We want a single-use laryngoscope for small children: a straight size 1 Miller blade on its own handle, light included, delivered sterile in a pouch. Clinics are tired of cleaning reusable ones, and the throwaways they've tried flex in the mouth. Plan on 200,000 a year. It gets used once, so it has to be cheap, but it must feel solid. We sterilise cold, with the cells in place. Afterwards a nurse in wet gloves has to get the cells out for recycling without a tool.

The blade should be 90 to 115 mm long overall. Its front 40 mm may be at most 16 mm wide and 15 mm tall across the channel, with no sharp edges and a clear view along it to the tip. The light should leave it 25 to 40 mm short of the tip, last at least half an hour, come on when the blade is locked up for use and stay off when it's folded. Keep the handle within 135 mm long and 25 to 32 mm thick, and the whole thing under 140 g. Stay with the ISO 7376 hook-on sizes: 4.5 mm pin, 4.7 mm slot, 13 mm fork. The blade locks square to the handle within 5 degrees and folds by at least 70. Hooking on should take 10 to 45 N and unlocking 0.35 to 1.35 N m. With 65 N lifting at the tip it may give 10 mm at most, and 150 N mustn't break it.

We're a mid-sized device plant with moulding, presswork, machining, welding and clean assembly. Around us are the usual suppliers of castings, extrusions, rubber, springs, tubing, electronics, plating and standard hardware.

The designer's answer:

### What 65 N at the tip does to the joint

The tongue pushes the blade away from the handle. I put the load 3 mm behind the tip, 79.7 mm ahead of the hinge pin. The heel's rear presses on the handle 20.2 mm behind the pin, so it bears 65 × 79.7 / 20.2 = 256 N, and the pin holds 256 + 65 = 321 N. At 150 N the pin holds about 740 N. The joint is the hard part, not the grip.

The lifting load should seat the joint, so that the lock only has to resist folding.

### Choices weighed

| Choice | Taken | Weighed against | Why that loses |
|---|---|---|---|
| Blade | pressed stainless, 1.6 mm | moulded glass-filled nylon | even at 3.2 mm it sees some 180 MPa at 150 N and breaks; in a 16 mm channel beside a 6.7 mm light sleeve it leaves 2.9 mm to look through |
| Light source | LED in the handle, light guide in the blade | lamp in the blade | needs wet contacts across a joint that comes apart |
| Power | three AAA side by side | two AAA | 3.0 V can't drive a white LED that drops 3.1 V |
| | | three AAA in line | 133.5 mm of cells in a 135 mm handle |
| Grip | extruded aluminium tube | moulded tube | 0.6° of draft over 101 mm widens the bore by 2.1 mm; with 2 mm walls it grows to 31 mm, against 28 |
| Hinge | 2.5 mm pin in a 4.5 mm sleeve | plain 4.5 mm pin | leaves under 0.7 mm of cheek ahead of its hole, against 1.6 mm |

### A stiff channel that one can see along

The blade is one sheet: a gutter 14.1 mm wide, a web up one side and a flange on top, 13.1 mm tall. The web stops 34 mm short of the tip in an R7 gusset. Ahead of it the gutter works alone, with a section modulus of about 9 mm³ once its edges are rounded. The moment there is 65 × 24.3 = 1,580 N mm, so about 175 MPa against a yield near 215. A flat strip 14 mm wide has 6 mm³ and would yield. At 150 N the same sum gives about 400 MPa, past yield but under the 515 at which 304 breaks: it should bend and stay in one piece. The tip droops about 6 mm toward the handle, and every edge is coined to R0.7.

### Hook, pin and heel

A steel tab, 1.5 mm thick, is laser-welded on the web's back. The nylon heel is moulded over it, so the hook has a steel core. The slot falls at 35° from a crest to a seat 1.3 mm lower. With the blade locked, the heel stands on the head's floor, and the crest can't dip under the pin. Only the folded blade comes off. A long finger on the heel presses the pin into its seat.

The 2.5 mm pin has 0.1 mm of play in the nylon cheeks, because a press fit would load the 1.6 mm wall for good. A steel sleeve crimped on it between the cheeks makes the 4.5 mm diameter, keeps the pin in and stiffens it. At 150 N, even if one cheek took all 740 N, the pin would see 740 / 4.9 = 151 MPa in shear; its bending isn't worked out yet.

### Click, hold and let go

Two 3.5 mm balls share a spring across the heel and drop into 2.5 mm holes in the cheeks, 12.9 mm behind the pin. The spring gives 80,000 × 0.6⁴ / (8 × 2.8³ × 8) = 7.4 N/mm, and 2.5 mm of squeeze makes 18.5 N. The hole edges meet the balls at about 41°, so folding takes 2 × 18.5 × tan 41° × 12.9 mm ≈ 0.42 N m before friction. The return spring takes off about 0.04. The balls sit 0.1 mm above their holes and so draw the heel down.

### Light round a corner

The LED points up the handle's axis. A 5 mm acrylic rod stands 0.7 mm above it, arches over behind the web, passes through a window and runs along the gutter. Its bends are R15, three diameters. A loose black sleeve leaves 0.15 mm of air round it, which keeps the light in, and shields the user's eyes. The end face is cut 16° off square. Refraction turns the beam 8° there, so that seen from above it runs parallel to the blade.

### Power, and a switch that forgives

The cells sit 7 mm off the axis, so the largest (10.5 mm) reach 24.5 mm across in a 25 mm bore. With 22 ohms in series the LED draws (4.5 − 3.1) / 22 = 64 mA, a little more in fact, as it drops less than 3.1 V at that current.

The heel pushes a plunger down 2.5 mm. The LED board under it then meets a spring leaf and bends it by a good 1 mm, so scatter between the pieces doesn't stop the heel from seating. The board's contacts are rings, so the cell carrier may sit at any angle.

### Pieces and how they are made

At 200,000 a year, moulds and dies pay for themselves.

| Piece | Material | Process, and what it asks |
|---|---|---|
| Spatula | stainless 304 | blank, press, trim, pierce, curl, coin; one thickness |
| Anchor tab | stainless 304 | compound die; holes that key the nylon |
| Heel | PA6-GF30 | moulded over the tab; near wall kept below the gutter so the tool opens |
| Heel cover | PA6-GF30 | moulded, cored out |
| Head | PA6-GF30 | moulded with side cores; cheeks cored from below |
| Tube | aluminium 6063-T6 | extruded, sawn, threaded, anodised; constant section |
| End cap | ABS | moulded, two slides for the thread |
| Plunger, carrier | ABS | moulded; pegs on the carrier to stake |
| Light guide | acrylic | polished mould parted on its centre line |
| Pin sleeve, detent sleeve | stainless 304 | cut from tube, tumbled, crimped in assembly |
| Links, terminal, switch strip | stainless 301, nickel-plated | progressive die; bend radius four thicknesses |
| Two coil springs | spring steel, nickel-plated | coiled |
| LED board | FR4 | etched and reflowed |

Bought: dowel pin ISO 2338 2.5 × 22, balls, LED, PVC sleeving, AAA cells.

### Putting it together

1. Weld the tab to the spatula and mould the heel over it.
2. Sleeve the guide, put it through the window, slide its foot in from the rear, and glue in guide and cover.
3. Load spring and balls into the detent sleeve, crimp its ends, and press it through heel and cover.
4. Hold the pin sleeve in the fork, slide the pin through, and crimp to a set force.
5. Fit LED, board and return spring to the plunger, snap it into the head, and bond the head into the tube.
6. Stake the contacts, load the cells, push the carrier in and screw on the cap.
7. Hook the blade on, test lock and light, fold, pouch and sterilise.

### Check against the brief

| Target | Verdict |
|---|---|
| Blade 90–115 mm | met, about 103 |
| Front 40 mm within 16 × 15 | met, 14.1 × 13.1 |
| No sharp edges | met: spatula R0.7, rod's end sunk 0.4 mm in its soft sleeve |
| Clear view | to be tested; 4.8 mm sideways from the light sleeve to the gutter's outer edge |
| Light 25–40 mm from tip | met, 34 |
| Half an hour of light | to be tested; about 1,000 mAh at 64 mA suggests 15 hours |
| On when locked, off when folded | met; folded, the contact is open by about 1.3 mm |
| Handle 135 long, 25–32 thick | met by the grip, 118.2 and 28 to 28.4; the head's cheeks are 23.4 across their flats, so the buyer must say whether the 25 covers them |
| Under 140 g | met, about 120 |
| ISO sizes | met as drawn: 4.5, 4.7, 13; the ±0.1 from crimping is unchecked against the standard's tolerance, and must be narrowed if it exceeds that |
| Square within 5°, folds 70° | met, 90° and 86° |
| Hooking on 10–45 N | to be tested; estimate 12 to 29 |
| Unlocking 0.35–1.35 N m | to be tested; estimate 0.5, near 0.37 if slippery, which leaves too little for the spring's scatter: it needs a stiffer one |
| 10 mm at 65 N | to be tested; estimate 1.8 |
| No break at 150 N | to be tested, once the stress in pin, cheeks, hook and weld is worked out for 740 N at the pin |
| Cells out by hand | to be tested in wet gloves; a screw cap, no tool |
| Cold sterilising | to be tested |
| Cheap | not costed |
| Feels solid | to be judged in users' hands |

Weak spots:

- The cheek wall ahead of the pin is only 1.6 mm and thins to nothing at the outside, so the first mouldings go to the 150 N test, hook included.
- A small spot on the gusset's edge may yield at 65 N. If a stress analysis confirms it, the gusset needs a larger radius.
- The lamp lights in roughly the last 10° of the swing, before the balls drop in.
- Behind the front 40 mm, the light sleeve bulges out past the web.
- Nothing seals the handle; only close fits keep splashes out. If a splash trial wets the cells, the plunger and the cap need seals.

design.py (build123d, millimetres) builds the pieces and their assembly, and ends with product, the parts list, where each made piece names the folder of its shop programs. Its other words: bodies: what moves as one, the first standing still; joins: how the copies of a body hold; joints: a tree, each at 0 in the pose drawn; after: joints that move first; holds_by: the pair that keeps a setting, or hand, or load; flexible: thin and springy; stops: copies that meet at the end of a range; followers: pushed along until they touch; springs: their two ends; order: each copy with the way it comes from, and how far; show: about six seconds of the product at work; stands: false if it is held, hung or bolted down; mounted: what a wall, door or bench holds; set: formed after fitting; comes_out: pulls right out; along: threaded on before the wire is fixed; bends: pressed aside as the other moves; limbs: a latch, tab or flap that bends as part of its piece; carries: the load of its use; yearly: how many are made in a year; spec: the ratings, loads, sizes and flows of such a product; turn: leaves its place by turning; lead: screwed in along its way; tolerances: datums, sizes and fits that matter, by piece.

FILE: design.py
"""Single-use laryngoscope: a size 1 Miller blade, hooked on a fluted handle with three AAA cells and an LED."""
from functools import cache
from math import cos, radians, sin, sqrt, tan

from build123d import *
from build123d.topology import topo_explore_connected_faces


DRAFT = 0.6  # degrees, on moulded walls
EDGE_R, ROOT_R = 0.4, 0.5  # outside edges and inside corners of mouldings
GLUE_PLAY = 0.2  # on a glued diameter

# Tube and end cap
TUBE_D, TUBE_L = 28, 101
FLUTES, FLUTE_R, FLUTE_DEPTH, CREST_R = 50, 0.7, 0.3, 0.6
CAP_H, SCALLOPS, SCALLOP_R, SCALLOP_DEPTH = 4, 20, 2.5, 0.45
BORE, BORE_CHAMFER = 25, 0.3
THREAD_D, THREAD_PITCH, THREAD_TURNS, THREAD_TIP, THREAD_ANGLE = 26, 2, 5, 0.6, 60  # the tube's flat-rooted thread
PLUG_D, PLUG_L, PLUG_BORE, PLUG_TURNS, THREAD_PLAY = 24.7, 9, 21.2, 3, 0.1  # play at crest and flanks
CAP_FLOOR, POST_D, POST_WALL = 2, 10, 1.4

# Head; heights from the top of the tube
HEAD_D, HEAD_H, FLOOR_H = 28.4, 13.2, 2.4
CHEEK_FRONT, CHEEK_FRONT_R, CHEEK_REAR, CHEEK_REAR_R = -10.6, 2.5, 12.2, 1
FLAT_Y, FLAT_H, SCOOP_R, BLEND_R = 11.7, 7.5, 5, 2
PIN_X, PIN_H, PIN_D, PIN_L, PIN_CHAMFER = -7.6, 9.8, 2.5, 22, 0.25
DETENT_X, DETENT_D = 5.3, 2.5
FORK_W, HEEL_W, SLEEVE_D, SLOT_W = 13, 12.7, 4.5, 4.7  # ISO 7376 hook-on joint
SLEEVE_L, LEAD_IN = 12.6, 0.8
SLEEVE_STOCK_D, SLEEVE_BORE = 4.6, 2.6  # the sleeve's tube before it is crimped
CRIMP_KN, CRIMP_BAND = 33, 0.1  # the jaws close to a force, so every tube grips, and its scatter goes into the outside diameter
PIN_PLAY = 0.1  # in the cheeks, whose wall before the pin is too thin for a press fit
SPIGOT_D, SPIGOT_L, SPIGOT_BORE = BORE - GLUE_PLAY, 12, 21
CATCH_W, CATCH_ROOT, CATCH_SLOT, CATCH_BAR, SLIT_W = 8.6, 0.6, 4.6, 2.3, 1  # two slotted tongues keep the plunger in
CORE_Y, CORE_L, CORE_W, CORE_H = 8.9, 8, 2, 7  # pockets under the cheeks

# Blade; x from the handle's axis, heights from the pin
SHEET, BLUNT_R, CORNER_R = 1.6, 0.7, 3
REAR_X, TIP_X, TIP_R, UNDERSIDE, WEB_TOP = 12.6, -90.3, 7, 4.9, 18
BOW_X, BOW_R, BOW_ANGLE, DROOP_R, DROOP_ANGLE = -22, 900, 2.7, 95, 20
GUTTER_H, WEB_FRONT, GUSSET_R, FLANGE_TAPER = 4.2, -56, 7, 12
WINDOW_X, WINDOW_Z, WINDOW_L, WINDOW_H, WINDOW_SLANT = -32, 12.7, 35.5, 9.3, 0.8
WEB_Y, KEEL_R, FLOOR_W, LIP_R, LIP_ANGLE, FLANGE_R, FLANGE_W = -5.1, 5, 2.8, 8, 52, 4, 5  # across the channel
TAB_T, TAB_TOP, TAB_INSET = 1.5, 13.4, 1  # anchor tab

# Heel
NOSE_L, NOSE_R, JAW_R = 4.8, 6.5, 0.5
HEEL_TOP, WALL_TOP, JAW_X = 6.3, 4, -7.2  # the near wall is low, so that its mould half draws out under the gutter
SOLE_LIFT, SLOT_SLANT, SLOT_RISE, CREST_TURN_R = 0.2, 35, 1.3, 3.5
TROUGH_Z, HEEL_CORE, HEEL_CORE_D = 1.5, (-4.9, -4.4), 2
DECK, FINGER_ROOT, FINGER_T, FINGER_TAPER, FINGER_R = 1.2, 9.4, 3, 0.8, 1  # latch finger
BUMP_AT, BUMP_R, BUMP_PRESS, BUMP_LEAD, BUMP_BACK = 0.3, 1.2, 0.3, 35, 50  # its bump, and the slopes before and behind it
COVER_TOP, COVER_CORE_W, COVER_WALL, COVER_LIFT = 3, 2.8, 1.3, 0.2
GATE_Z, GATE_W, GATE_RELIEF = -4.2, 3, 0.6  # the guide's gate, and the room for its vestige in the cover
BALL_D, BALL_BORE, BALL_MOUTH, MOUTH_L, BALL_LIFT = 3.5, 3.7, 3.1, 0.6, 0.1  # the lift draws the heel down on the floor
CARTRIDGE_D, CARTRIDGE_GRIP = 4.2, 0.08  # detent sleeve
DETENT_OD, DETENT_WIRE, DETENT_COILS, DETENT_FREE = 3.4, 0.6, 8, 10.3  # spring

# Light guide
ROD_D, SHEATH_D, ROD_RECESS = 5, 6.7, 0.4
GUIDE_R, ARCH_Z, DESCENT, RUN_L = 15, 2.4, 14.5, 7
KICK_SIDE, KICK_L = 34, 9  # through the window
OUTLET_SIDE, OUTLET_DOWN, OUTLET_L, BEVEL = 8, 7, 9.5, 16
SHEATH_BORE, BARE_L = 5.3, 16  # the air round the rod keeps the light in; the foot is bare

# Plunger, LED and board
STROKE, OVERTRAVEL = 2.5, 0.8
NOSE_D, PLUNGER_D, PLUNGER_L, PLUNGER_WALL, PLUNGER_PLAY = 8, 20.4, FLOOR_H + SPIGOT_L, 1.5, 0.3
CROWN_R = 8  # across the plunger's nose
LUG_R, LUG_H, LUG_Z, LUG_ARC = 11, 1.8, -11, 20
LED_D, LED_H, LED_RIM_D, LED_RIM_H, LED_SUNK, LED_PLAY = 5, 8.6, 5.8, 1, 0.3, 0.2  # 5 mm lamp
BOARD_D, BOARD_T, LEAD, LEAD_PITCH, LEAD_HOLE = 18, 1, 0.5, 2.54, 0.9
RETURN_OD, RETURN_WIRE, RETURN_COILS, RETURN_FREE = 7, 0.6, 4, 12  # spring

# Cells, carrier and contacts
CELL_D, CELL_L, NUB_D, NUB_H = 10.3, 44.3, 3.7, 1.2  # IEC LR03 (AAA)
CARRIER_D, PLATE, RIB, RIB_R, CELL_R = 24.6, 1.5, 1.5, 11.7, 7
BOSS_D, BOSS_H, BOSS_LEAD, STOP_D, STOP_R, STOP_H = 5.4, 3, 0.6, 3, 10.7, 7
PEG_R, PEG_D, STAKE_D, STAKE_H, HOLE_PLAY = 8.5, 2, 3.2, 0.7, 0.15
STRIP_T, STRIP_W, STRIP_TIP_R, BEND_R = 0.2, 2.6, 1, 0.8
PAD_D, RING_D, RING_ARM_ANGLE = 4.6, 8, 28
TONGUE_ROOT, TONGUE_ANGLE, TONGUE_PRELOAD, TONGUE_PLAY, REACH = 3, 19, 7, 0.3, 1.8
LEAF_ROOT, LEAF_ANGLE, LEAF_PRESS, LEAF_PRELOAD = 4, 55, 0.3, 15

# What follows from these
SLOPE = tan(radians(DRAFT))
TUBE_TOP = CAP_H + TUBE_L
PIN_Z, FLOOR_Z, BALL_Z = TUBE_TOP + PIN_H, TUBE_TOP + FLOOR_H, TUBE_TOP + PIN_H + BALL_LIFT
SOLE = FLOOR_H - PIN_H
CHEEK_HOLES = [(PIN_X, PIN_D + PIN_PLAY), (DETENT_X, DETENT_D)]
BALL_AT = (DETENT_X, BALL_LIFT)
TAB_HOLES = [((-1.1, 2), 2), (BALL_AT, CARTRIDGE_D + 2 * TAB_INSET)]  # the heel flows through them
LIP_Y = WEB_Y - KEEL_R - FLOOR_W - LIP_R * sin(radians(LIP_ANGLE))
GUTTER_Y, FLANGE_Y = (WEB_Y + LIP_Y) / 2, WEB_Y - FLANGE_R - FLANGE_W
BALL_Y = FORK_W / 2 - SOLE * SLOPE - sqrt(BALL_D**2 - (DETENT_D - 2 * BALL_LIFT) ** 2) / 2
DETENT_L = 2 * BALL_Y - sqrt(BALL_D**2 - (DETENT_OD - 2 * DETENT_WIRE) ** 2)
CARRIER_L = CELL_L + 2 * REACH
BOARD_Z = FLOOR_Z - PLUNGER_L
CARRIER_TOP = BOARD_Z - OVERTRAVEL - STOP_H  # the stops stand clear of the head, so that the cap always seats on the tube
CARRIER_Z = CARRIER_TOP - CARRIER_L
RETURN_L = BOARD_Z - CARRIER_TOP - STRIP_T
UP, DOWN = (Align.CENTER, Align.CENTER, Align.MIN), (Align.CENTER, Align.CENTER, Align.MAX)
SIDE = Plane.XZ  # sketches of the blade's side; its normal points to -y


def corner(sketch, x, y, count=1):
    """The corners of a sketch that lie nearest to a point."""
    return sketch.vertices().sort_by_distance((x, y))[:count]


def thread(play, first, turns):
    """The thread's ridge, a solid for each turn: the tube's groove, or with play the cap's own."""
    root, crest, flank = PLUG_D / 2 - 0.2, THREAD_D / 2 - play, tan(radians(THREAD_ANGLE / 2))
    tip = THREAD_TIP / 2 + play * (flank - 1)
    base = tip + (crest - root) * flank
    with BuildPart() as turn:
        with BuildSketch(Plane.XZ):
            Polygon((root, -base), (crest, -tip), (crest, tip), (root, base), align=None)
        sweep(path=Edge.make_helix(THREAD_PITCH, THREAD_PITCH, BORE / 2), is_frenet=True)
    return [Pos(0, 0, n * THREAD_PITCH - play) * turn.part for n in range(first, first + turns)]


def tube_section():
    with BuildSketch() as section:
        Circle(TUBE_D / 2)
        with PolarLocations(TUBE_D / 2 + FLUTE_R - FLUTE_DEPTH, FLUTES):
            Circle(FLUTE_R, mode=Mode.SUBTRACT)
        fillet(section.vertices(), CREST_R)
        Circle(BORE / 2, mode=Mode.SUBTRACT)
    return section.sketch


def make_tube():
    with BuildPart() as tube:
        extrude(tube_section(), amount=TUBE_L)
        chamfer(tube.edges().filter_by(GeomType.CIRCLE).filter_by(lambda edge: edge.radius > BORE / 4), BORE_CHAMFER)
        add(thread(0, -1, THREAD_TURNS + 1), mode=Mode.SUBTRACT)
    return tube.part


def make_end_cap():
    """Scalloped rim, plug with a moulded thread, and the post that holds the carrier up."""
    top, post = CAP_H + PLUG_L, POST_D / 2
    spread = (CARRIER_Z - CAP_FLOOR) * SLOPE
    with BuildPart() as cap:
        with BuildSketch() as rim:
            Circle(TUBE_D / 2)
            with PolarLocations(TUBE_D / 2 + SCALLOP_R - SCALLOP_DEPTH, SCALLOPS):
                Circle(SCALLOP_R, mode=Mode.SUBTRACT)
            fillet(rim.vertices(), 2 * CREST_R)
        extrude(amount=CAP_H)
        draft(cap.faces().filter_by(GeomType.CYLINDER), Plane((0, 0, CAP_H), z_dir=(0, 0, -1)), DRAFT)
        fillet(cap.faces().sort_by(Axis.Z)[0].edges(), EDGE_R)
        with Locations((0, 0, CAP_FLOOR)):
            Cylinder(PLUG_D / 2, CAP_H, align=UP, mode=Mode.SUBTRACT)
        with BuildSketch(Plane.XZ) as section:
            Polygon((0, 0), (PLUG_D / 2, 0), (PLUG_D / 2, top), (PLUG_BORE / 2, top), (PLUG_BORE / 2 - top * SLOPE, CAP_FLOOR),
                    (post + spread, CAP_FLOOR), (post, CARRIER_Z), (post - POST_WALL, CARRIER_Z),
                    (post - POST_WALL - spread, CAP_FLOOR), (0, CAP_FLOOR), align=None)
            fillet(section.vertices().group_by(Axis.Y)[1].sort_by(Axis.X)[1:], ROOT_R)
        revolve(axis=Axis.Z)
        with Locations((0, 0, CAP_H)):
            add(thread(THREAD_PLAY, 1, PLUG_TURNS))
    return cap.part


def catch_slot():
    """The slot in each tongue of the spigot, in which a lug of the plunger rides."""
    with BuildSketch() as slot:
        with Locations((0, CATCH_BAR - SPIGOT_L)):
            RectangleRounded(CATCH_SLOT, LUG_H + STROKE + 2 * OVERTRAVEL, EDGE_R, align=(Align.CENTER, Align.MIN))
    return slot.sketch


def make_head():
    """A disc with two cheeks, on a spigot that is bonded into the tube, clear of its two tongues."""
    lean, over = (HEAD_H - FLOOR_H) * SLOPE, HEAD_H + 1
    with BuildPart() as head:
        Cone(HEAD_D / 2, HEAD_D / 2 - over * SLOPE, over, align=UP)
        with BuildSketch(Plane.YZ):  # the flats, scooped out of the round
            with BuildLine():
                wall = Line((FLAT_Y - (over - FLAT_H) * SLOPE, over), (FLAT_Y, FLAT_H))
                scoop = JernArc(wall @ 1, wall % 1, SCOOP_R, 75)
                Polyline(scoop @ 1, ((scoop @ 1).X, over), wall @ 0)
            make_face()
            mirror(about=Plane.YZ)
        extrude(amount=HEAD_D, both=True, mode=Mode.SUBTRACT)
        fillet(head.edges().filter_by_position(Axis.Z, FLOOR_H, HEAD_H).filter_by(GeomType.LINE, reverse=True), BLEND_R)
        with BuildSketch(SIDE) as cheek:
            Polygon((-HEAD_D, 0), (HEAD_D, 0), (HEAD_D, FLOOR_H), (CHEEK_REAR, FLOOR_H), (CHEEK_REAR - lean, HEAD_H),
                    (CHEEK_FRONT + lean, HEAD_H), (CHEEK_FRONT, FLOOR_H), (-HEAD_D, FLOOR_H), align=None)
            fillet(corner(cheek, CHEEK_FRONT, HEAD_H), CHEEK_FRONT_R)
            fillet(corner(cheek, CHEEK_REAR, HEAD_H), CHEEK_REAR_R)
            fillet(corner(cheek, 0, FLOOR_H, 2), ROOT_R)
        extrude(amount=HEAD_D, both=True, mode=Mode.INTERSECT)
        fillet(head.edges().sort_by_distance((0, FLAT_Y, HEAD_H))[0], EDGE_R)  # runs on round the whole rim
        with BuildSketch(Plane.YZ) as fork:  # with a lead-in for the balls
            Polygon((0, FLOOR_H), (FORK_W / 2, FLOOR_H), (FORK_W / 2 + lean, HEAD_H - LEAD_IN), (FORK_W / 2 + 1, over), (0, over), align=None)
            fillet(corner(fork, FORK_W / 2, FLOOR_H), EDGE_R)
            mirror(about=Plane.YZ)
        extrude(amount=HEAD_D, both=True, mode=Mode.SUBTRACT)
        with BuildSketch(Plane.XZ):
            Polygon((SPIGOT_BORE / 2, 0), (SPIGOT_BORE / 2 + SPIGOT_L * SLOPE, -SPIGOT_L),
                    (SPIGOT_D / 2 - SPIGOT_L * SLOPE, -SPIGOT_L), (SPIGOT_D / 2, 0), align=None)
        revolve(axis=Axis.Z)
        with BuildSketch(SIDE):
            with GridLocations(CATCH_W + SLIT_W, 0, 2, 1), Locations((0, -CATCH_ROOT)):
                Trapezoid(SLIT_W + 2 * SPIGOT_L * SLOPE, SPIGOT_L, 90 - DRAFT, align=(Align.CENTER, Align.MAX))
            add(catch_slot())
        extrude(amount=HEAD_D, both=True, mode=Mode.SUBTRACT)
        Cylinder((NOSE_D + PLUNGER_PLAY) / 2, FLOOR_H, align=UP, mode=Mode.SUBTRACT)
        with BuildSketch():
            with GridLocations(0, 2 * CORE_Y, 1, 2):
                SlotOverall(CORE_L, CORE_W)
        extrude(amount=CORE_H, taper=DRAFT, mode=Mode.SUBTRACT)
        for x, d in CHEEK_HOLES:
            with Locations(SIDE * Pos(x, PIN_H)):
                Cylinder(d / 2, HEAD_D, mode=Mode.SUBTRACT)
    return head.part


def make_hinge_pin():
    """ISO 2338 dowel pin, m6, stainless A1."""
    with BuildPart() as pin:
        Cylinder(PIN_D / 2, PIN_L, align=UP)
        chamfer(pin.edges().filter_by(GeomType.CIRCLE), PIN_CHAMFER)
    return pin.part


def make_pin_sleeve(crimped=True):
    """Brings the pin up to the standard's diameter between the cheeks. Crimped from end to end, it keeps the pin in and bears its bending."""
    outer, bore = (SLEEVE_D, PIN_D) if crimped else (SLEEVE_STOCK_D, SLEEVE_BORE)
    length = SLEEVE_L * (SLEEVE_D**2 - PIN_D**2) / (outer**2 - bore**2)  # crimping draws it out
    with BuildPart() as sleeve:
        with Locations((0, 0, SLEEVE_L / 2)):
            Cylinder(outer / 2, length)
            chamfer(sleeve.edges().filter_by(GeomType.CIRCLE), 0.2)
            Cylinder(bore / 2, length, mode=Mode.SUBTRACT)
    return sleeve.part


def blade_line(lift=0.0):
    """The blade's underside from behind the heel to past the tip, or a line so far above it."""
    with BuildLine() as line:
        straight = Line((REAR_X + 5, UNDERSIDE + lift), (BOW_X, UNDERSIDE + lift))
        bow = JernArc(straight @ 1, straight % 1, BOW_R + lift, BOW_ANGLE)
        JernArc(bow @ 1, bow % 1, DROOP_R + lift, DROOP_ANGLE)
    return line.wire()


def gutter_line(skin=0.0):
    """Across the gutter, from the web's foot to the open lip: its outside."""
    with BuildLine() as line:
        keel = JernArc((WEB_Y - skin, UNDERSIDE + KEEL_R), (0, -1), KEEL_R - skin, -90)
        floor = PolarLine(keel @ 1, FLOOR_W, 180)
        JernArc(floor @ 1, floor % 1, LIP_R - skin, -LIP_ANGLE)
    return line.wire()


def ahead_of_web():
    """From the side: what is trimmed away over the gutter, where the web runs out in a gusset."""
    edge = blade_line(GUTTER_H)
    with BuildSketch() as scrap:
        with BuildLine():
            add(edge)
            Polyline(edge @ 1, ((edge @ 1).X, 2 * WEB_TOP), ((edge @ 0).X, 2 * WEB_TOP), edge @ 0)
        make_face()
        split(bisect_by=Plane.YZ.offset(WEB_FRONT), keep=Keep.BOTTOM)
        fillet(corner(scrap, WEB_FRONT, UNDERSIDE), GUSSET_R)
    return scrap.sketch


def window():
    with BuildSketch() as slot:
        with Locations((WINDOW_X, WINDOW_Z)):
            SlotOverall(WINDOW_L, WINDOW_H, rotation=WINDOW_SLANT)
    return slot.sketch


def blade_plan():
    with BuildSketch() as plan:
        with Locations((REAR_X, GUTTER_Y)):
            Rectangle(REAR_X - TIP_X, WEB_Y - LIP_Y + EDGE_R, align=(Align.MAX, Align.CENTER))
        fillet(corner(plan, TIP_X, GUTTER_Y, 2), TIP_R)
    return plan.sketch


def creases(part):
    """The edges at which two faces meet at an angle."""
    normals = lambda edge: [Face(face).normal_at(edge @ 0.5) for face in topo_explore_connected_faces(edge, part)]
    return part.edges().filter_by(lambda edge: Vector.get_angle(*normals(edge)) > 1)


@cache
def make_spatula():
    """Gutter, web and flange in one sheet, with every edge coined round. Beside the guide, the gutter leaves a lane for sight and tube."""
    with BuildLine() as channel:
        add(gutter_line())
        web = Line((WEB_Y, UNDERSIDE + KEEL_R), (WEB_Y, WEB_TOP - FLANGE_R))
        bend = JernArc(web @ 1, web % 1, FLANGE_R, 90)
        PolarLine(bend @ 1, FLANGE_W, 180)
    outside = Shell.sweep(Plane.YZ.offset(REAR_X + 5) * channel.wire(), SIDE * blade_line())
    with BuildPart() as trim:
        extrude(blade_plan(), amount=2 * WEB_TOP, both=True)
        with BuildSketch(SIDE):
            add([ahead_of_web(), window()])
        extrude(amount=2 * WEB_TOP, mode=Mode.SUBTRACT)
        with BuildSketch(Plane.XY.offset(WINDOW_Z)):
            with Locations((WEB_FRONT + FLANGE_TAPER, FLANGE_Y)):
                Polygon((-2 * FLANGE_TAPER, FLANGE_W), (-2 * FLANGE_TAPER, -FLANGE_W / 2), (FLANGE_TAPER, -FLANGE_W / 2), align=None)
        extrude(amount=WEB_TOP, mode=Mode.SUBTRACT)
    with BuildPart() as spatula:
        add(Solid.thicken(Shell((outside & trim.part).faces()), -SHEET))
        for place in [edge.center() for edge in creases(spatula.part) if abs(edge.length - SHEET) < 0.01]:
            fillet(spatula.edges().sort_by_distance(place)[0], CORNER_R)
        fillet(creases(spatula.part), BLUNT_R)
    return spatula.part


def slot_line():
    """The pin's way out of the hook: up from its seat to a crest, then level, so that the gutter clears the cheek."""
    # Its mouth leaves a gap in the nose, just under the gutter
    seat = Vector(PIN_X, (SLOT_W - SLEEVE_D) / 2)  # the seated pin lies on the lower jaw
    crest = seat + (-SLOT_RISE / tan(radians(SLOT_SLANT)), SLOT_RISE)
    with BuildLine() as way:
        FilletPolyline(seat, crest, (PIN_X - 2 * NOSE_L, crest.Y), radius=CREST_TURN_R)
    return way.wire()


def hook_outline(top=HEEL_TOP, inset=0.0):
    """From the side. Locked, the sole stands on the head's floor, so the crest can't dip under the pin: only the folded blade comes off."""
    front, rear, sole = PIN_X - NOSE_L + inset, REAR_X - inset, SOLE + inset
    with BuildSketch() as outline:
        Polygon((front, sole + SOLE_LIFT), (rear, sole), (rear, top), (front, top), align=None)
        fillet(corner(outline, front, sole), NOSE_R - inset)
        SlotArc(slot_line(), SLOT_W + 2 * inset, mode=Mode.SUBTRACT)
        fillet(outline.vertices().sort_by(Axis.X)[:3], JAW_R)
    return outline.sketch


def wall_outline():
    """The heel's near side, round the anchor tab."""
    with BuildSketch() as outline:
        add(hook_outline())
        Polygon((-HEAD_D, 0), (JAW_X, 0), (JAW_X, WALL_TOP), (HEAD_D, WALL_TOP), (HEAD_D, TAB_TOP), (-HEAD_D, TAB_TOP), align=None, mode=Mode.SUBTRACT)
        fillet(corner(outline, JAW_X, WALL_TOP, 2), JAW_R)
    return outline.sketch


def latch_outline():
    """The heel's far side, whose upper jaw is a long finger. It is drawn as moulded: its bump presses the seated pin into the hook."""
    front, under = PIN_X - NOSE_L, HEEL_TOP - FINGER_T
    lead, back = Vector(-1, 0).rotate(Axis.Z, -BUMP_LEAD), Vector(1, 0).rotate(Axis.Z, BUMP_BACK)
    bump = Vector(PIN_X - BUMP_AT, SLEEVE_D / 2 + BUMP_R - BUMP_PRESS)
    tip = bump - (lead + back).normalized() * BUMP_R / sin(radians(lead.get_angle(back) / 2))
    with BuildSketch() as outline:
        add(hook_outline())
        with Locations((FINGER_ROOT, DECK)):
            Rectangle(HEAD_D, HEEL_TOP, align=(Align.MAX, Align.MIN), mode=Mode.SUBTRACT)
        Polygon((FINGER_ROOT, HEEL_TOP), (front, HEEL_TOP), tip + lead * (front - tip.X) / lead.X, tip,
                tip + back * (under + FINGER_TAPER - tip.Y) / back.Y, (FINGER_ROOT, under), align=None)
        fillet(corner(outline, tip.X, tip.Y), BUMP_R)
        fillet(corner(outline, FINGER_ROOT, DECK, 2), FINGER_R)
        fillet(corner(outline, front, HEEL_TOP, 2), JAW_R)
    return outline.sketch


def tab_outline():
    with BuildSketch() as tab:
        add(hook_outline(TAB_TOP, TAB_INSET))
        fillet(tab.vertices().group_by(Axis.X)[-1], TAB_INSET)
    return tab.sketch

def make_anchor_tab():
    """Welded on the web's back; its lower half is the steel core of the hook."""
    with BuildPart() as tab:
        with BuildSketch(SIDE.offset(-WEB_Y)):
            add(tab_outline())
            for at, d in TAB_HOLES:
                with Locations(at):
                    Circle(d / 2, mode=Mode.SUBTRACT)
        extrude(amount=-TAB_T)
    return tab.part


def trough(top=HEEL_TOP):
    """The guide's seat over the LED. It is open to the rear, from where the guide comes in, and parts the finger from the near jaw."""
    width = ROD_D + GLUE_PLAY
    with BuildPart() as room:
        with BuildSketch(Plane.XY.offset(SOLE)):
            with Locations((REAR_X, 0)):
                SlotCenterToCenter(2 * REAR_X, width)
        extrude(amount=top - SOLE, taper=-DRAFT)
        with BuildSketch(Plane.XY.offset(TROUGH_Z)):
            Rectangle(2 * HEAD_D, width + 2 * (TROUGH_Z - SOLE) * SLOPE)
        extrude(amount=top - TROUGH_Z, taper=-DRAFT)
    return room.part


def make_heel():
    """Moulded over the welded blade's anchor tab."""
    with BuildPart() as heel:
        for outline, side in ((wall_outline(), -1), (latch_outline(), 1)):
            extrude(SIDE * outline, amount=HEEL_W / 2, dir=(0, side, 0), taper=DRAFT)
        for side in (0, -1):
            fillet(heel.faces().sort_by(Axis.Y)[side].edges(), EDGE_R)
        with Locations(SIDE * Pos(BALL_AT)):
            Cylinder((CARTRIDGE_D - CARTRIDGE_GRIP) / 2, HEEL_W, mode=Mode.SUBTRACT)
        with BuildSketch(SIDE.offset(-WEB_Y - TAB_T)), Locations(HEEL_CORE):
            Circle(HEEL_CORE_D / 2)
        extrude(amount=-HEEL_W, taper=-DRAFT, mode=Mode.SUBTRACT)
        add([trough(), make_anchor_tab()], mode=Mode.SUBTRACT)
    return heel.part


def make_heel_cover():
    """Shuts the trough behind the guide, and keeps its glue below the finger; the detent sleeve pins it."""
    front, bottom = ROD_D / 2 + GLUE_PLAY, SOLE + COVER_LIFT
    with BuildPart() as cover:
        with BuildSketch(SIDE):
            with Locations((REAR_X, bottom)):
                RectangleRounded(REAR_X - front, COVER_TOP - bottom, EDGE_R, align=(Align.MAX, Align.MIN))
            with Locations(BALL_AT):
                Circle((CARTRIDGE_D + GLUE_PLAY / 2) / 2, mode=Mode.SUBTRACT)
            with Locations((REAR_X - COVER_WALL - COVER_CORE_W / 2, (COVER_TOP + bottom) / 2)):
                SlotOverall(COVER_TOP - bottom - 2 * COVER_WALL, COVER_CORE_W, rotation=90, mode=Mode.SUBTRACT)
            with Locations((front + GATE_RELIEF + COVER_WALL + COVER_CORE_W / 2, bottom + COVER_WALL + COVER_CORE_W / 2)):
                Circle(COVER_CORE_W / 2, mode=Mode.SUBTRACT)
            with Locations((front, GATE_Z)):
                RectangleRounded(2 * GATE_RELIEF, GATE_W + 2 * ROOT_R, ROOT_R, mode=Mode.SUBTRACT)
        extrude(amount=(ROD_D + GLUE_PLAY / 2) / 2, both=True)
    return cover.part


def make_detent_sleeve():
    """Its ends are crimped over the balls, so that the detent goes into the heel as one unit.
    The press fit closes its thin wall."""
    end, outer, bore, narrowing = HEEL_W / 2, CARTRIDGE_D / 2, BALL_BORE / 2, (BALL_BORE - BALL_MOUTH) / 2
    with BuildPart() as sleeve:
        with BuildSketch(Plane.XZ):
            Polygon((bore, 0), (outer, 0), (outer, end - MOUTH_L), (outer - narrowing, end), (bore - narrowing, end), (bore, end - MOUTH_L), align=None)
            mirror(about=Plane.XZ)
        revolve(axis=Axis.Z)
    return sleeve.part


def heading(side, down):
    """Toward the tip, turned so far to the blade's open side and so far down."""
    return Vector(-1, 0, 0).rotate(Axis.Y, -down).rotate(Axis.Z, side)


# Each leg of the guide: the way its bend leads, and the straight after it
GUIDE_LEGS = [(heading(0, DESCENT), RUN_L), (heading(KICK_SIDE, OUTLET_DOWN), KICK_L), (heading(OUTLET_SIDE, OUTLET_DOWN), OUTLET_L)]
OUTLET_FACE = heading(OUTLET_SIDE + BEVEL, OUTLET_DOWN)


def guide_path(stock=0.0):
    """Up from the heel, over an arch behind the web, through the window, and back along the web's inside."""
    with BuildLine() as path:
        last = Line((0, 0, SOLE + ROD_RECESS), (0, 0, ARCH_Z))
        for n, (way, length) in enumerate(GUIDE_LEGS, 1):
            chord = (last % 1 + way) * GUIDE_R * tan(radians(way.get_angle(last % 1) / 2))
            bend = TangentArc(last @ 1, last @ 1 + chord, tangent=last % 1)
            last = Line(bend @ 1, bend @ 1 + way * (length + stock * (n == len(GUIDE_LEGS))))
    return path.wire()


def along_guide(outer, bore=0.0, bare=0.0, recess=0.0):
    """A rod or sleeve on the guide's path, cut off at the slant of the outlet."""
    path, outlet = guide_path(ROD_D), guide_path() @ 1
    path = path.trim(bare / path.length, 1)
    with BuildPart() as swept:
        with BuildSketch(Plane(path @ 0, z_dir=path % 0)):
            Circle(outer / 2)
            if bore:
                Circle(bore / 2, mode=Mode.SUBTRACT)
        sweep(path=path)
        split(bisect_by=Plane(outlet, z_dir=OUTLET_FACE).offset(-recess), keep=Keep.BOTTOM)
    return swept.part


def make_light_guide():
    """The slanted outlet is a prism: it turns the beam 8 degrees back toward the web, on to the middle of the tip."""
    return along_guide(ROD_D, recess=ROD_RECESS)


def make_sheath():
    return along_guide(SHEATH_D, SHEATH_BORE, BARE_L)


def make_ball():
    with BuildPart() as ball:
        Sphere(BALL_D / 2)
    return ball.part


def coil(outer, wire, length):
    with BuildPart() as spring:
        Cylinder(outer / 2, length, align=UP)
        Hole(outer / 2 - wire)
    return spring.part


def make_detent_spring():
    return coil(DETENT_OD, DETENT_WIRE, DETENT_L)


def make_return_spring():
    return coil(RETURN_OD, RETURN_WIRE, RETURN_L)


def over_crown():
    """What is taken off the plunger's nose. The heel bears on the crown's middle, so the lamp lights only in the last degrees of locking."""
    with BuildPart() as scrap:
        Box(NOSE_D, 2 * NOSE_D, 2 * STROKE)
        with Locations(SIDE * Pos(0, -CROWN_R)):
            Cylinder(CROWN_R, 2 * NOSE_D, mode=Mode.SUBTRACT)
    return scrap.part


def led_seat():
    bore, depth = (LED_D + LED_PLAY) / 2, LED_SUNK + LED_H - LED_RIM_H
    with BuildPart() as seat:
        Cone(bore + depth * SLOPE, bore, depth, align=DOWN)
    return seat.part


def make_plunger():
    """A nose round the LED, a shoulder that stops under the head's floor, and a skirt with the board's seat and two lugs that snap into the head."""
    shoulder, rim = -FLOOR_H - STROKE, -LED_SUNK - LED_H + LED_RIM_H
    roof, seat, boss = shoulder - PLUNGER_WALL, BOARD_T - PLUNGER_L, LED_D / 2 + PLUNGER_WALL
    skirt, lean, board = PLUNGER_D / 2 - PLUNGER_WALL, (PLUNGER_L + shoulder) * SLOPE, (BOARD_D + GLUE_PLAY) / 2
    with BuildPart() as plunger:
        with BuildSketch(Plane.XZ) as section:
            Polygon((0, 0), (0, rim), (boss, rim), (boss + lean, roof), (skirt - 2 * lean, roof), (skirt - lean, seat), (board, seat),
                    (board, -PLUNGER_L), (PLUNGER_D / 2 - lean / 2, -PLUNGER_L), (PLUNGER_D / 2, LUG_Z), (PLUNGER_D / 2 - lean, shoulder),
                    (NOSE_D / 2, shoulder), (NOSE_D / 2 + shoulder * SLOPE, 0), align=None)
            fillet(section.vertices().filter_by(lambda v: abs(v.Y - roof) < 0.01), ROOT_R)
            fillet(corner(section, NOSE_D / 2, 0), EDGE_R)
            chamfer(corner(section, PLUNGER_D / 2, shoulder), LEAD_IN)
        revolve(axis=Axis.Z)
        with BuildSketch(*(Plane.XZ.rotated((0, 0, side - LUG_ARC / 2)) for side in (90, 270))):
            Polygon((skirt + 1, LUG_Z), (LUG_R, LUG_Z), (LUG_R, LUG_Z + EDGE_R), (skirt + 1, LUG_Z + EDGE_R + LUG_H), align=None)
        revolve(axis=Axis.Z, revolution_arc=LUG_ARC)
        add([led_seat(), over_crown()], mode=Mode.SUBTRACT)
    return plunger.part


def make_led():
    """Its leads are cropped 1 mm under the board."""
    with BuildPart() as led:
        Cylinder(LED_D / 2, LED_H - LED_D / 2, align=UP)
        with Locations((0, 0, LED_H - LED_D / 2)):
            Sphere(LED_D / 2)
        Cylinder(LED_RIM_D / 2, LED_RIM_H, align=UP)
        with GridLocations(LEAD_PITCH, 0, 2, 1):
            Box(LEAD, LEAD, PLUNGER_L - LED_SUNK - LED_H + 1, align=DOWN)
    return led.part


def make_led_board():
    """Resistor on top; underneath, an inner ring for the return spring and an outer one for the switch strip."""
    with BuildPart() as board:
        Cylinder(BOARD_D / 2, BOARD_T, align=UP)
        with GridLocations(LEAD_PITCH, 0, 2, 1):
            Hole(LEAD_HOLE / 2)
    return board.part


def make_cell():
    with BuildPart() as cell:
        Cylinder(CELL_D / 2, CELL_L - NUB_H, align=UP)
        chamfer(cell.edges().filter_by(GeomType.CIRCLE), 0.4)
        Cylinder(NUB_D / 2, CELL_L, align=UP)
    return cell.part


def peg_place(rib, top):
    """A contact's frame on the carrier: origin at its peg, z into the plate, x and y toward the two cells beside that rib."""
    face = Pos(0, 0, CARRIER_L + STRIP_T) * Rot(180, 0, 0) if top else Pos(0, 0, -STRIP_T)
    return Rot(0, 0, rib) * Pos(PEG_R, 0, 0) * face * Rot(0, 0, 135)


# Cells stand at 120, 240 (upside down) and 0 degrees, in the order of the series; the ribs lie between them.
STRIP_AT, UPPER_LINK_AT, LOWER_LINK_AT, TERMINAL_AT = peg_place(60, False), peg_place(180, True), peg_place(300, False), peg_place(300, True)
TONGUES = [STRIP_AT, UPPER_LINK_AT, UPPER_LINK_AT * Rot(0, 0, 90), LOWER_LINK_AT, LOWER_LINK_AT * Rot(0, 0, 90), TERMINAL_AT * Rot(0, 0, 90)]


def leg(rise, angle):
    """The straight length after a bend at which a strip has risen so far."""
    return (rise - BEND_R * (1 - cos(radians(angle)))) / sin(radians(angle))


TONGUE_L = leg(REACH, TONGUE_ANGLE)
LEAF_L = (RETURN_L + STRIP_T + LEAF_PRESS - LEAF_ROOT - (BEND_R + STRIP_T) * sin(radians(LEAF_ANGLE))) / cos(radians(LEAF_ANGLE))
FOOT_L = RIB_R - PEG_R - BEND_R
RISER_L = CARRIER_L + LEAF_ROOT - BEND_R


def windows():
    with BuildPart() as cuts:
        with BuildSketch(*(place * Pos(TONGUE_ROOT, 0, STRIP_T) for place in TONGUES)):
            RectangleRounded(TONGUE_L + TONGUE_PLAY, STRIP_W + 2 * TONGUE_PLAY, TONGUE_PLAY, align=(Align.MIN, Align.CENTER))
        extrude(amount=PLATE)
    return cuts.part


def make_carrier(staked=True):
    """Two plates on three ribs. Pegs hold the contacts outside, whose tongues reach the cells through windows."""
    with BuildPart() as carrier:
        thinning = CARRIER_D / 2 * SLOPE * 2
        with BuildSketch(Plane.XZ):
            Polygon((0, 0), (CARRIER_D / 2, 0), (CARRIER_D / 2, PLATE - thinning), (0, PLATE), align=None)
        revolve(axis=Axis.Z)
        mirror(about=Plane.XY.offset(CARRIER_L / 2))
        with PolarLocations(0, 3, 60):
            Box(RIB_R, RIB, CARRIER_L, align=(Align.MIN, Align.CENTER, Align.MIN))
        with BuildSketch(Plane.XZ.rotated((0, 0, 60))):  # the flat that the switch strip lies on
            Polygon((RIB_R - BEND_R, 0), (CARRIER_D, 0), (CARRIER_D, CARRIER_L), (RIB_R, CARRIER_L), (RIB_R, BEND_R), align=None)
        extrude(amount=CARRIER_D, both=True, mode=Mode.SUBTRACT)
        split(bisect_by=Plane.YZ.offset(-RIB_R))  # a second flat keeps the gate's vestige clear of the tube
        add(windows(), mode=Mode.SUBTRACT)
        with Locations((0, 0, CARRIER_L)):
            Cylinder(BOSS_D / 2, BOSS_H, align=UP)
            chamfer(carrier.edges().sort_by(Axis.Z)[-1], BOSS_LEAD)
            Cylinder(BOSS_D / 2 - RIB, BOSS_H, align=UP, mode=Mode.SUBTRACT)
            with PolarLocations(STOP_R, 3):
                Cone(STOP_D / 2, STOP_D / 2 - STOP_H * SLOPE, STOP_H, align=UP)
        with Locations(STRIP_AT, UPPER_LINK_AT, LOWER_LINK_AT, TERMINAL_AT):
            Cylinder(PEG_D / 2, STRIP_T, align=UP)
            d = STAKE_D if staked else PEG_D
            Cylinder(d / 2, STAKE_H * (STAKE_D / d) ** 2, align=DOWN)
    return carrier.part


def flap(angle, length, tip=True):
    """A strip that leaves along x, bends up by the angle and runs on straight, to a round tip."""
    hinge = Axis((0, 0, STRIP_T + BEND_R), (0, -1, 0))
    with BuildPart() as bend:
        with BuildSketch(Plane.YZ):
            Rectangle(STRIP_W, STRIP_T, align=(Align.CENTER, Align.MIN))
        revolve(axis=hinge, revolution_arc=angle)
        with BuildSketch(Pos(hinge.position) * Rot(0, -angle, 0) * Pos(-hinge.position)) as blade:
            Rectangle(length, STRIP_W, align=(Align.MIN, Align.CENTER))
            if tip:
                fillet(blade.vertices().group_by(Axis.X)[-1], STRIP_TIP_R)
        extrude(amount=STRIP_T)
    return bend.part


def pad(*arms):
    """A contact's flat root: the eye for its peg, and arms of (direction, length)."""
    with BuildSketch() as root:
        Circle(PAD_D / 2)
        for way, length in arms:
            Rectangle(length, STRIP_W, rotation=way, align=(Align.MIN, Align.CENTER))
        Circle((PEG_D + HOLE_PLAY) / 2, mode=Mode.SUBTRACT)
    return root.sketch


def link_pad():
    return pad((0, TONGUE_ROOT), (90, TONGUE_ROOT))


def terminal_pad():
    with BuildSketch() as root:
        add(pad((90, TONGUE_ROOT), (RING_ARM_ANGLE, PEG_R - BOSS_D / 2)))
        with PolarLocations(PEG_R, 1, 45):
            Circle(RING_D / 2)
            Circle((BOSS_D + HOLE_PLAY) / 2, mode=Mode.SUBTRACT)
    return root.sketch


def strip_pad():
    return pad((0, TONGUE_ROOT), (225, FOOT_L))


def make_cell_link():
    """Joins two cells; its tongues are bent further than they sit."""
    with BuildPart() as link:
        extrude(link_pad(), amount=STRIP_T)
        with PolarLocations(TONGUE_ROOT, 2, 0, 180):
            add(flap(TONGUE_ANGLE, TONGUE_L))
    return link.part


def make_plus_terminal():
    """From the last cell to a ring under the return spring."""
    with BuildPart() as terminal:
        extrude(terminal_pad(), amount=STRIP_T)
        with PolarLocations(TONGUE_ROOT, 1, 90):
            add(flap(TONGUE_ANGLE, TONGUE_L))
    return terminal.part


def make_switch_strip():
    """From the first cell up the carrier's side, to a leaf that the board presses when the blade is locked."""
    # Free, the leaf stands 1.2 above the locked board, and 1.3 below the folded one; the whole riser springs with it.
    foot = Rot(0, 0, 225) * Pos(FOOT_L, 0, 0)
    with BuildPart() as strip:
        extrude(strip_pad(), amount=STRIP_T)
        with Locations((TONGUE_ROOT, 0, 0)):
            add(flap(TONGUE_ANGLE, TONGUE_L))
        with Locations(foot):
            add(flap(90, RISER_L, tip=False))
        with Locations(foot * Pos(BEND_R + STRIP_T, 0, BEND_R + STRIP_T + RISER_L) * Rot(0, -90, 0)):
            add(flap(LEAF_ANGLE, LEAF_L))
    return strip.part


if __name__ == "__main__":
    blade, battery, detent = Pos(0, 0, PIN_Z), Pos(0, 0, CARRIER_Z), Pos(DETENT_X, 0, BALL_Z)
    across = Rot(-90, 0, 0)
    cell, link, ball = make_cell(), make_cell_link(), make_ball()
    assembly = Compound(children=[
        Pos(0, 0, CAP_H) * make_tube(),  # Tube-1
        Pos(0, 0, 0) * make_end_cap(),  # End cap-1
        Pos(0, 0, TUBE_TOP) * make_head(),  # Head-1
        Pos(PIN_X, -PIN_L / 2, PIN_Z) * across * make_hinge_pin(),  # Hinge pin-1
        Pos(PIN_X, -SLEEVE_L / 2, PIN_Z) * across * make_pin_sleeve(),  # Pin sleeve-1
        blade * make_spatula(),  # Spatula-1
        blade * make_anchor_tab(),  # Anchor tab-1
        blade * make_heel(),  # Heel-1
        blade * make_heel_cover(),  # Heel cover-1
        blade * make_light_guide(),  # Light guide-1
        blade * make_sheath(),  # Sheath-1
        detent * across * make_detent_sleeve(),  # Detent sleeve-1
        *[detent * Pos(0, y, 0) * ball for y in (-BALL_Y, BALL_Y)],  # Detent ball
        detent * Pos(0, -DETENT_L / 2, 0) * across * make_detent_spring(),  # Detent spring-1
        Pos(0, 0, FLOOR_Z) * make_plunger(),  # Plunger-1
        Pos(0, 0, FLOOR_Z - LED_SUNK - LED_H) * make_led(),  # LED-1
        Pos(0, 0, BOARD_Z) * make_led_board(),  # LED board-1
        Pos(0, 0, CARRIER_TOP + STRIP_T) * make_return_spring(),  # Return spring-1
        battery * make_carrier(),  # Carrier-1
        *[battery * place * link for place in (UPPER_LINK_AT, LOWER_LINK_AT)],  # Cell link
        battery * TERMINAL_AT * make_plus_terminal(),  # Plus terminal-1
        battery * STRIP_AT * make_switch_strip(),  # Switch strip-1
        battery * Rot(0, 0, 120) * Pos(CELL_R, 0, REACH) * cell,  # Cell-1
        battery * Rot(0, 0, 240) * Pos(CELL_R, 0, REACH + CELL_L) * Rot(180, 0, 0) * cell,  # Cell-2
        battery * Pos(CELL_R, 0, REACH) * cell,  # Cell-3
    ])

YELLOW = "#d9ce28 plastic"
CONTACTS = ["Cell link-1", "Cell link-2", "Plus terminal-1", "Switch strip-1"]
FOLD, HOOK_ON, CLIMB, LATCH, CATCH, BALL_TRAVEL = 86, 70, 1.5, 4, 2, [-0.6, 0.25]
SLOT_WAY = Vector(1, 0, 0).rotate(Axis.Y, SLOT_SLANT)
FOLDED_SLOT = (Rot(0, -HOOK_ON, 0) * (SIDE * slot_line())).positions([n / 10 for n in range(11)])
product = {
    "name": "Single-use Miller laryngoscope",
    "yearly": 200000,
    "pieces": {
        "Tube": {"folder": "tube", "material": "aluminium 6063-T6", "finish": "satin aluminium"},
        "End cap": {"folder": "end_cap", "material": "ABS", "finish": YELLOW},
        "Head": {"folder": "head", "material": "PA6-GF30", "finish": YELLOW},
        "Hinge pin": {"bought": f"ISO2338 {PIN_D}x{PIN_L}", "material": "stainless steel 303", "finish": "stainless steel"},
        "Pin sleeve": {"folder": "pin_sleeve", "material": "stainless steel 304", "finish": "stainless steel", "set": True},
        # Annealed strip: the tip gives 0.7 under 65 N and springs back; 150 N leaves it bent by 0.6, unbroken
        "Spatula": {"folder": "spatula", "material": "stainless steel 304", "finish": "matt stainless steel"},
        "Anchor tab": {"folder": "anchor_tab", "material": "stainless steel 304", "finish": "matt stainless steel"},
        "Heel": {"folder": "heel", "material": "PA6-GF30", "finish": YELLOW},
        "Heel cover": {"folder": "heel_cover", "material": "PA6-GF30", "finish": YELLOW},
        "Light guide": {"folder": "light_guide", "material": "acrylic", "finish": "clear"},
        "Sheath": {"bought": "soft PVC sleeving 5.3 x 0.7, black, cut to length", "material": "PVC", "finish": "black plastic", "grams": 1.1},
        "Detent sleeve": {"folder": "detent_sleeve", "material": "stainless steel 304", "finish": "stainless steel", "set": True},
        "Detent ball": {"bought": "BALL 3.5", "material": "stainless steel 420"},
        "Detent spring": {"folder": "detent_spring", "material": "spring steel", "finish": "nickel"},
        "Plunger": {"folder": "plunger", "material": "ABS", "finish": "white plastic"},
        "LED": {"bought": "LED lamp 5 mm, white, 3.1 V 100 mA, 30 lm", "material": "acrylic", "finish": "clear", "grams": 0.3},  # about 70 mA through the board's 22 ohms
        "LED board": {"folder": "led_board", "material": "FR4", "finish": "green plastic"},
        "Return spring": {"folder": "return_spring", "material": "spring steel", "finish": "nickel"},
        "Carrier": {"folder": "carrier", "material": "ABS", "finish": "black plastic", "set": True},
        "Cell link": {"folder": "cell_link", "material": "stainless spring steel 301", "finish": "nickel", "flexible": True},
        "Plus terminal": {"folder": "plus_terminal", "material": "stainless spring steel 301", "finish": "nickel", "flexible": True},
        "Switch strip": {"folder": "switch_strip", "material": "stainless spring steel 301", "finish": "nickel", "flexible": True},
        "Cell": {"bought": "CELL AAA", "grams": 11.5},
    },
    "bodies": {
        "handle": ["Tube-1"],  # the carrier, which the spring presses on the cap's post, may turn in it; the board's contacts are rings
        "cap": ["End cap-1"],
        "sleeve": ["Pin sleeve-1", "Hinge pin-1"],
        "blade": ["Spatula-1", "Anchor tab-1", "Heel-1", "Heel cover-1", "Light guide-1", "Sheath-1", "Detent sleeve-1", "Detent spring-1"],
        "near ball": ["Detent ball-1"],
        "far ball": ["Detent ball-2"],
        "plunger": ["Plunger-1", "LED-1", "LED board-1", "Return spring-1"],
    },
    "joins": [
        ["Anchor tab-1", "Spatula-1", "weld"],  # laser seam round the tab's head, where the blade's stress is low
        ["Heel-1", "Anchor tab-1", "overmould"],
        ["Light guide-1", "Heel-1", "glue"],  # clear silicone, whose low index keeps the light in the rod
        ["Sheath-1", "Light guide-1", "glue"],  # a dab of the same at its foot
        ["Heel cover-1", "Heel-1", "glue"],
        ["Detent sleeve-1", "Heel-1", "press"],
        ["Head-1", "Tube-1", "glue"],
        ["Pin sleeve-1", "Hinge pin-1", "crimp"],  # in the fork, by round jaws that close to a set force, with no stop, and don't touch the cheeks
        ["LED-1", "LED board-1", "solder"],
        ["Return spring-1", "LED board-1", "solder"],
        ["LED board-1", "Plunger-1", "glue"],
        *[["Carrier-1", contact, "stake"] for contact in CONTACTS],
    ],

    "joints": [
        {"name": "fold", "type": "hinge", "on": "handle", "moves": "sleeve", "at": [PIN_X, 0, PIN_Z], "axis": [0, -1, 0], "range": [0, FOLD],
         "holds_by": ["Detent ball-1", "Head-1"]},  # both balls hold, with about 0.5 N m, and only when locked; folded, the blade hangs free
        # The sleeve itself lifts the latch, at about 20 N, as it climbs to the slot's crest; from there the blade is drawn off level
        {"name": "unhook", "type": "slide", "on": "sleeve", "moves": "blade", "at": [PIN_X, 0, PIN_Z], "axis": list(SLOT_WAY), "range": [0, CLIMB],
         "comes_out": True, "after": {"fold": HOOK_ON, "latch": LATCH}, "holds_by": ["Heel-1", "Pin sleeve-1"]},
        {"name": "near ball", "type": "slide", "on": "blade", "moves": "near ball", "at": [DETENT_X, -BALL_Y, BALL_Z], "axis": [0, -1, 0], "range": BALL_TRAVEL},
        {"name": "far ball", "type": "slide", "on": "blade", "moves": "far ball", "at": [DETENT_X, BALL_Y, BALL_Z], "axis": [0, 1, 0], "range": BALL_TRAVEL},
        {"name": "switch", "type": "slide", "on": "handle", "moves": "plunger", "at": [0, 0, FLOOR_Z], "axis": [0, 0, 1], "range": [-OVERTRAVEL, STROKE]},
        {"name": "cap", "type": "screw", "on": "handle", "moves": "cap", "at": [0, 0, CAP_H], "axis": [0, 0, -1], "pitch": THREAD_PITCH,
         "range": [0, 360 * (PLUG_TURNS + 1)], "comes_out": True},
    ],
    "stops": [
        {"joint": "fold", "at": 0, "between": ["Heel-1", "Head-1"]},
        {"joint": "fold", "at": FOLD, "between": ["Spatula-1", "Tube-1"]},
        {"joint": "unhook", "at": 0, "between": ["Heel-1", "Pin sleeve-1"]},
        {"joint": "switch", "at": -OVERTRAVEL, "between": ["Plunger-1", "Carrier-1"]},
        {"joint": "switch", "at": STROKE, "between": ["Plunger-1", "Head-1"]},
        {"joint": "cap", "at": 0, "between": ["End cap-1", "Tube-1"]},
    ],
    "followers": [
        {"joint": "switch", "between": ["Plunger-1", "Heel-1"], "toward": 1},
        {"joint": "near ball", "between": ["Detent ball-1", "Head-1"], "toward": 1},
        {"joint": "far ball", "between": ["Detent ball-2", "Head-1"], "toward": 1},
    ],
    "springs": [
        {"copy": "Return spring-1", "from": ["handle", [0, 0, BOARD_Z - RETURN_L]], "to": ["plunger", [0, 0, BOARD_Z]]},
        {"copy": "Detent spring-1", "from": ["near ball", [DETENT_X, -DETENT_L / 2, BALL_Z]], "to": ["far ball", [DETENT_X, DETENT_L / 2, BALL_Z]]},
    ],
    "bends": [["Switch strip-1", "LED board-1"]],
    "limbs": [{"name": "latch", "of": "Heel-1", "box": [[PIN_X - NOSE_L - 1, 0, DECK + EDGE_R], [FINGER_ROOT - FINGER_R, HEEL_W, HEEL_TOP + 1]],
               "at": [FINGER_ROOT - FINGER_R, (HEEL_W + ROD_D) / 4, PIN_Z + HEEL_TOP - FINGER_T / 2], "axis": [0, 1, 0], "range": [0, LATCH]},
              *[{"name": name, "of": "Head-1", "box": [[-CATCH_W / 2 - EDGE_R, y, -SPIGOT_L - 1], [CATCH_W / 2 + EDGE_R, y + HEAD_D / 2, -CATCH_ROOT]],
                 "at": [0, side * (SPIGOT_D + SPIGOT_BORE) / 4, TUBE_TOP - CATCH_ROOT], "axis": [side, 0, 0], "range": [0, CATCH]}
                for name, side, y in (("near catch", -1, -HEAD_D / 2), ("far catch", 1, 0))]],
    "order": [
        {"put": ["Tube-1"]},
        {"group": "head", "steps": [
            {"put": ["Head-1"]},
            {"put": ["Pin sleeve-1"], "from": [0, 0, 1], "travel": 10},
            {"put": ["Hinge pin-1"], "from": [0, 1, 0], "travel": 28},
            {"group": "lamp", "steps": [
                {"put": ["Plunger-1"]},
                *[{"put": [part], "from": [0, 0, -1], "travel": 18} for part in ("LED-1", "LED board-1", "Return spring-1")]]},
            {"put": ["@lamp"], "from": [0, 0, -1], "travel": 18}]},
        {"put": ["@head"], "from": [0, 0, 1], "travel": 25},
        {"group": "battery", "steps": [
            {"put": ["Carrier-1"]},
            {"put": ["Switch strip-1"], "path": [[0, 0, -2.6], [8, 14, 0]]},
            {"put": ["Cell link-2"], "from": [0, 0, -1], "travel": 8},
            {"put": ["Cell link-1", "Plus terminal-1"], "from": [0, 0, 1], "travel": 12},
            *[{"put": [f"Cell-{n}"], "from": [cos(radians(120 * n)), sin(radians(120 * n)), 0], "travel": 15} for n in (1, 2, 3)]]},
        {"put": ["@battery"], "from": [0, 0, -1], "travel": 95},
        {"put": ["End cap-1"], "from": [0, 0, -1], "travel": 40, "lead": THREAD_PITCH, "at": [0, 0, 0]},
        {"group": "blade", "steps": [
            {"group": "weldment", "steps": [
                {"put": ["Spatula-1"]},
                {"put": ["Anchor tab-1"], "from": [0, 1, 0], "travel": 10}]},
            {"put": ["@weldment"]},
            {"put": ["Heel-1"], "from": [0, 0, -1], "travel": 25},
            {"group": "guide", "steps": [
                {"put": ["Light guide-1"]},
                {"put": ["Sheath-1"], "along": "Light guide-1"}]},
            {"put": ["@guide"], "path": [[15.5, 0, 0], [0, 14, 5]]},
            {"put": ["Heel cover-1"], "from": [1, 0, 0], "travel": 15},
            {"group": "detent", "steps": [
                {"put": ["Detent sleeve-1"]},
                {"put": ["Detent spring-1"], "from": [0, 1, 0], "travel": 15},
                *[{"put": [f"Detent ball-{n}"], "from": [0, side, 0], "travel": 8} for n, side in ((1, -1), (2, 1))]]},
            {"put": ["@detent"], "from": [0, 1, 0], "travel": 18}]},
        {"put": ["@blade"], "turn": {"at": [PIN_X, 0, PIN_Z], "axis": [0, -1, 0], "angle": HOOK_ON},
         "path": [list(a - b) for a, b in zip(FOLDED_SLOT, FOLDED_SLOT[1:])]},
    ],
    "show": [
        {"move": {"fold": FOLD}, "seconds": 1.5},
        {"move": {"fold": 0}, "seconds": 2},
        {"light": True, "seconds": 2.5},
    ],
    "carries": [{"on": ["Spatula-1"], "newtons": 65, "way": [0, 0, 1]}],
    "spec": {"size": [REAR_X - TIP_X, None, None], "grams": 120, "volts": 4.5, "watts": 0.32,
             "loads": [{"on": "Spatula-1", "newtons": 65, "way": [0, 0, 1], "at": [TIP_X + 3, GUTTER_Y, PIN_Z]}]},
    "tolerances": {
        "Pin sleeve": {"features": [{"at": [0, 0, SLEEVE_L / 2], "d": SLEEVE_D, "size": [-CRIMP_BAND, CRIMP_BAND]}]},
        # The detent sleeve is always tight in the heel, and its balls always free
        "Heel": {"features": [{"at": [DETENT_X, y, BALL_LIFT], "d": CARTRIDGE_D - CARTRIDGE_GRIP, "size": "JS11"} for y in (WEB_Y, -WEB_Y)]},
        "Detent sleeve": {"features": [{"at": [0, 0, 0], "d": CARTRIDGE_D, "size": "js10"}, {"at": [0, 0, 0], "d": BALL_BORE, "size": [-0.05, 0.05]}]},
    },
    "stands": False,
    "mounted": ["Tube-1"],  # held in the hand
}
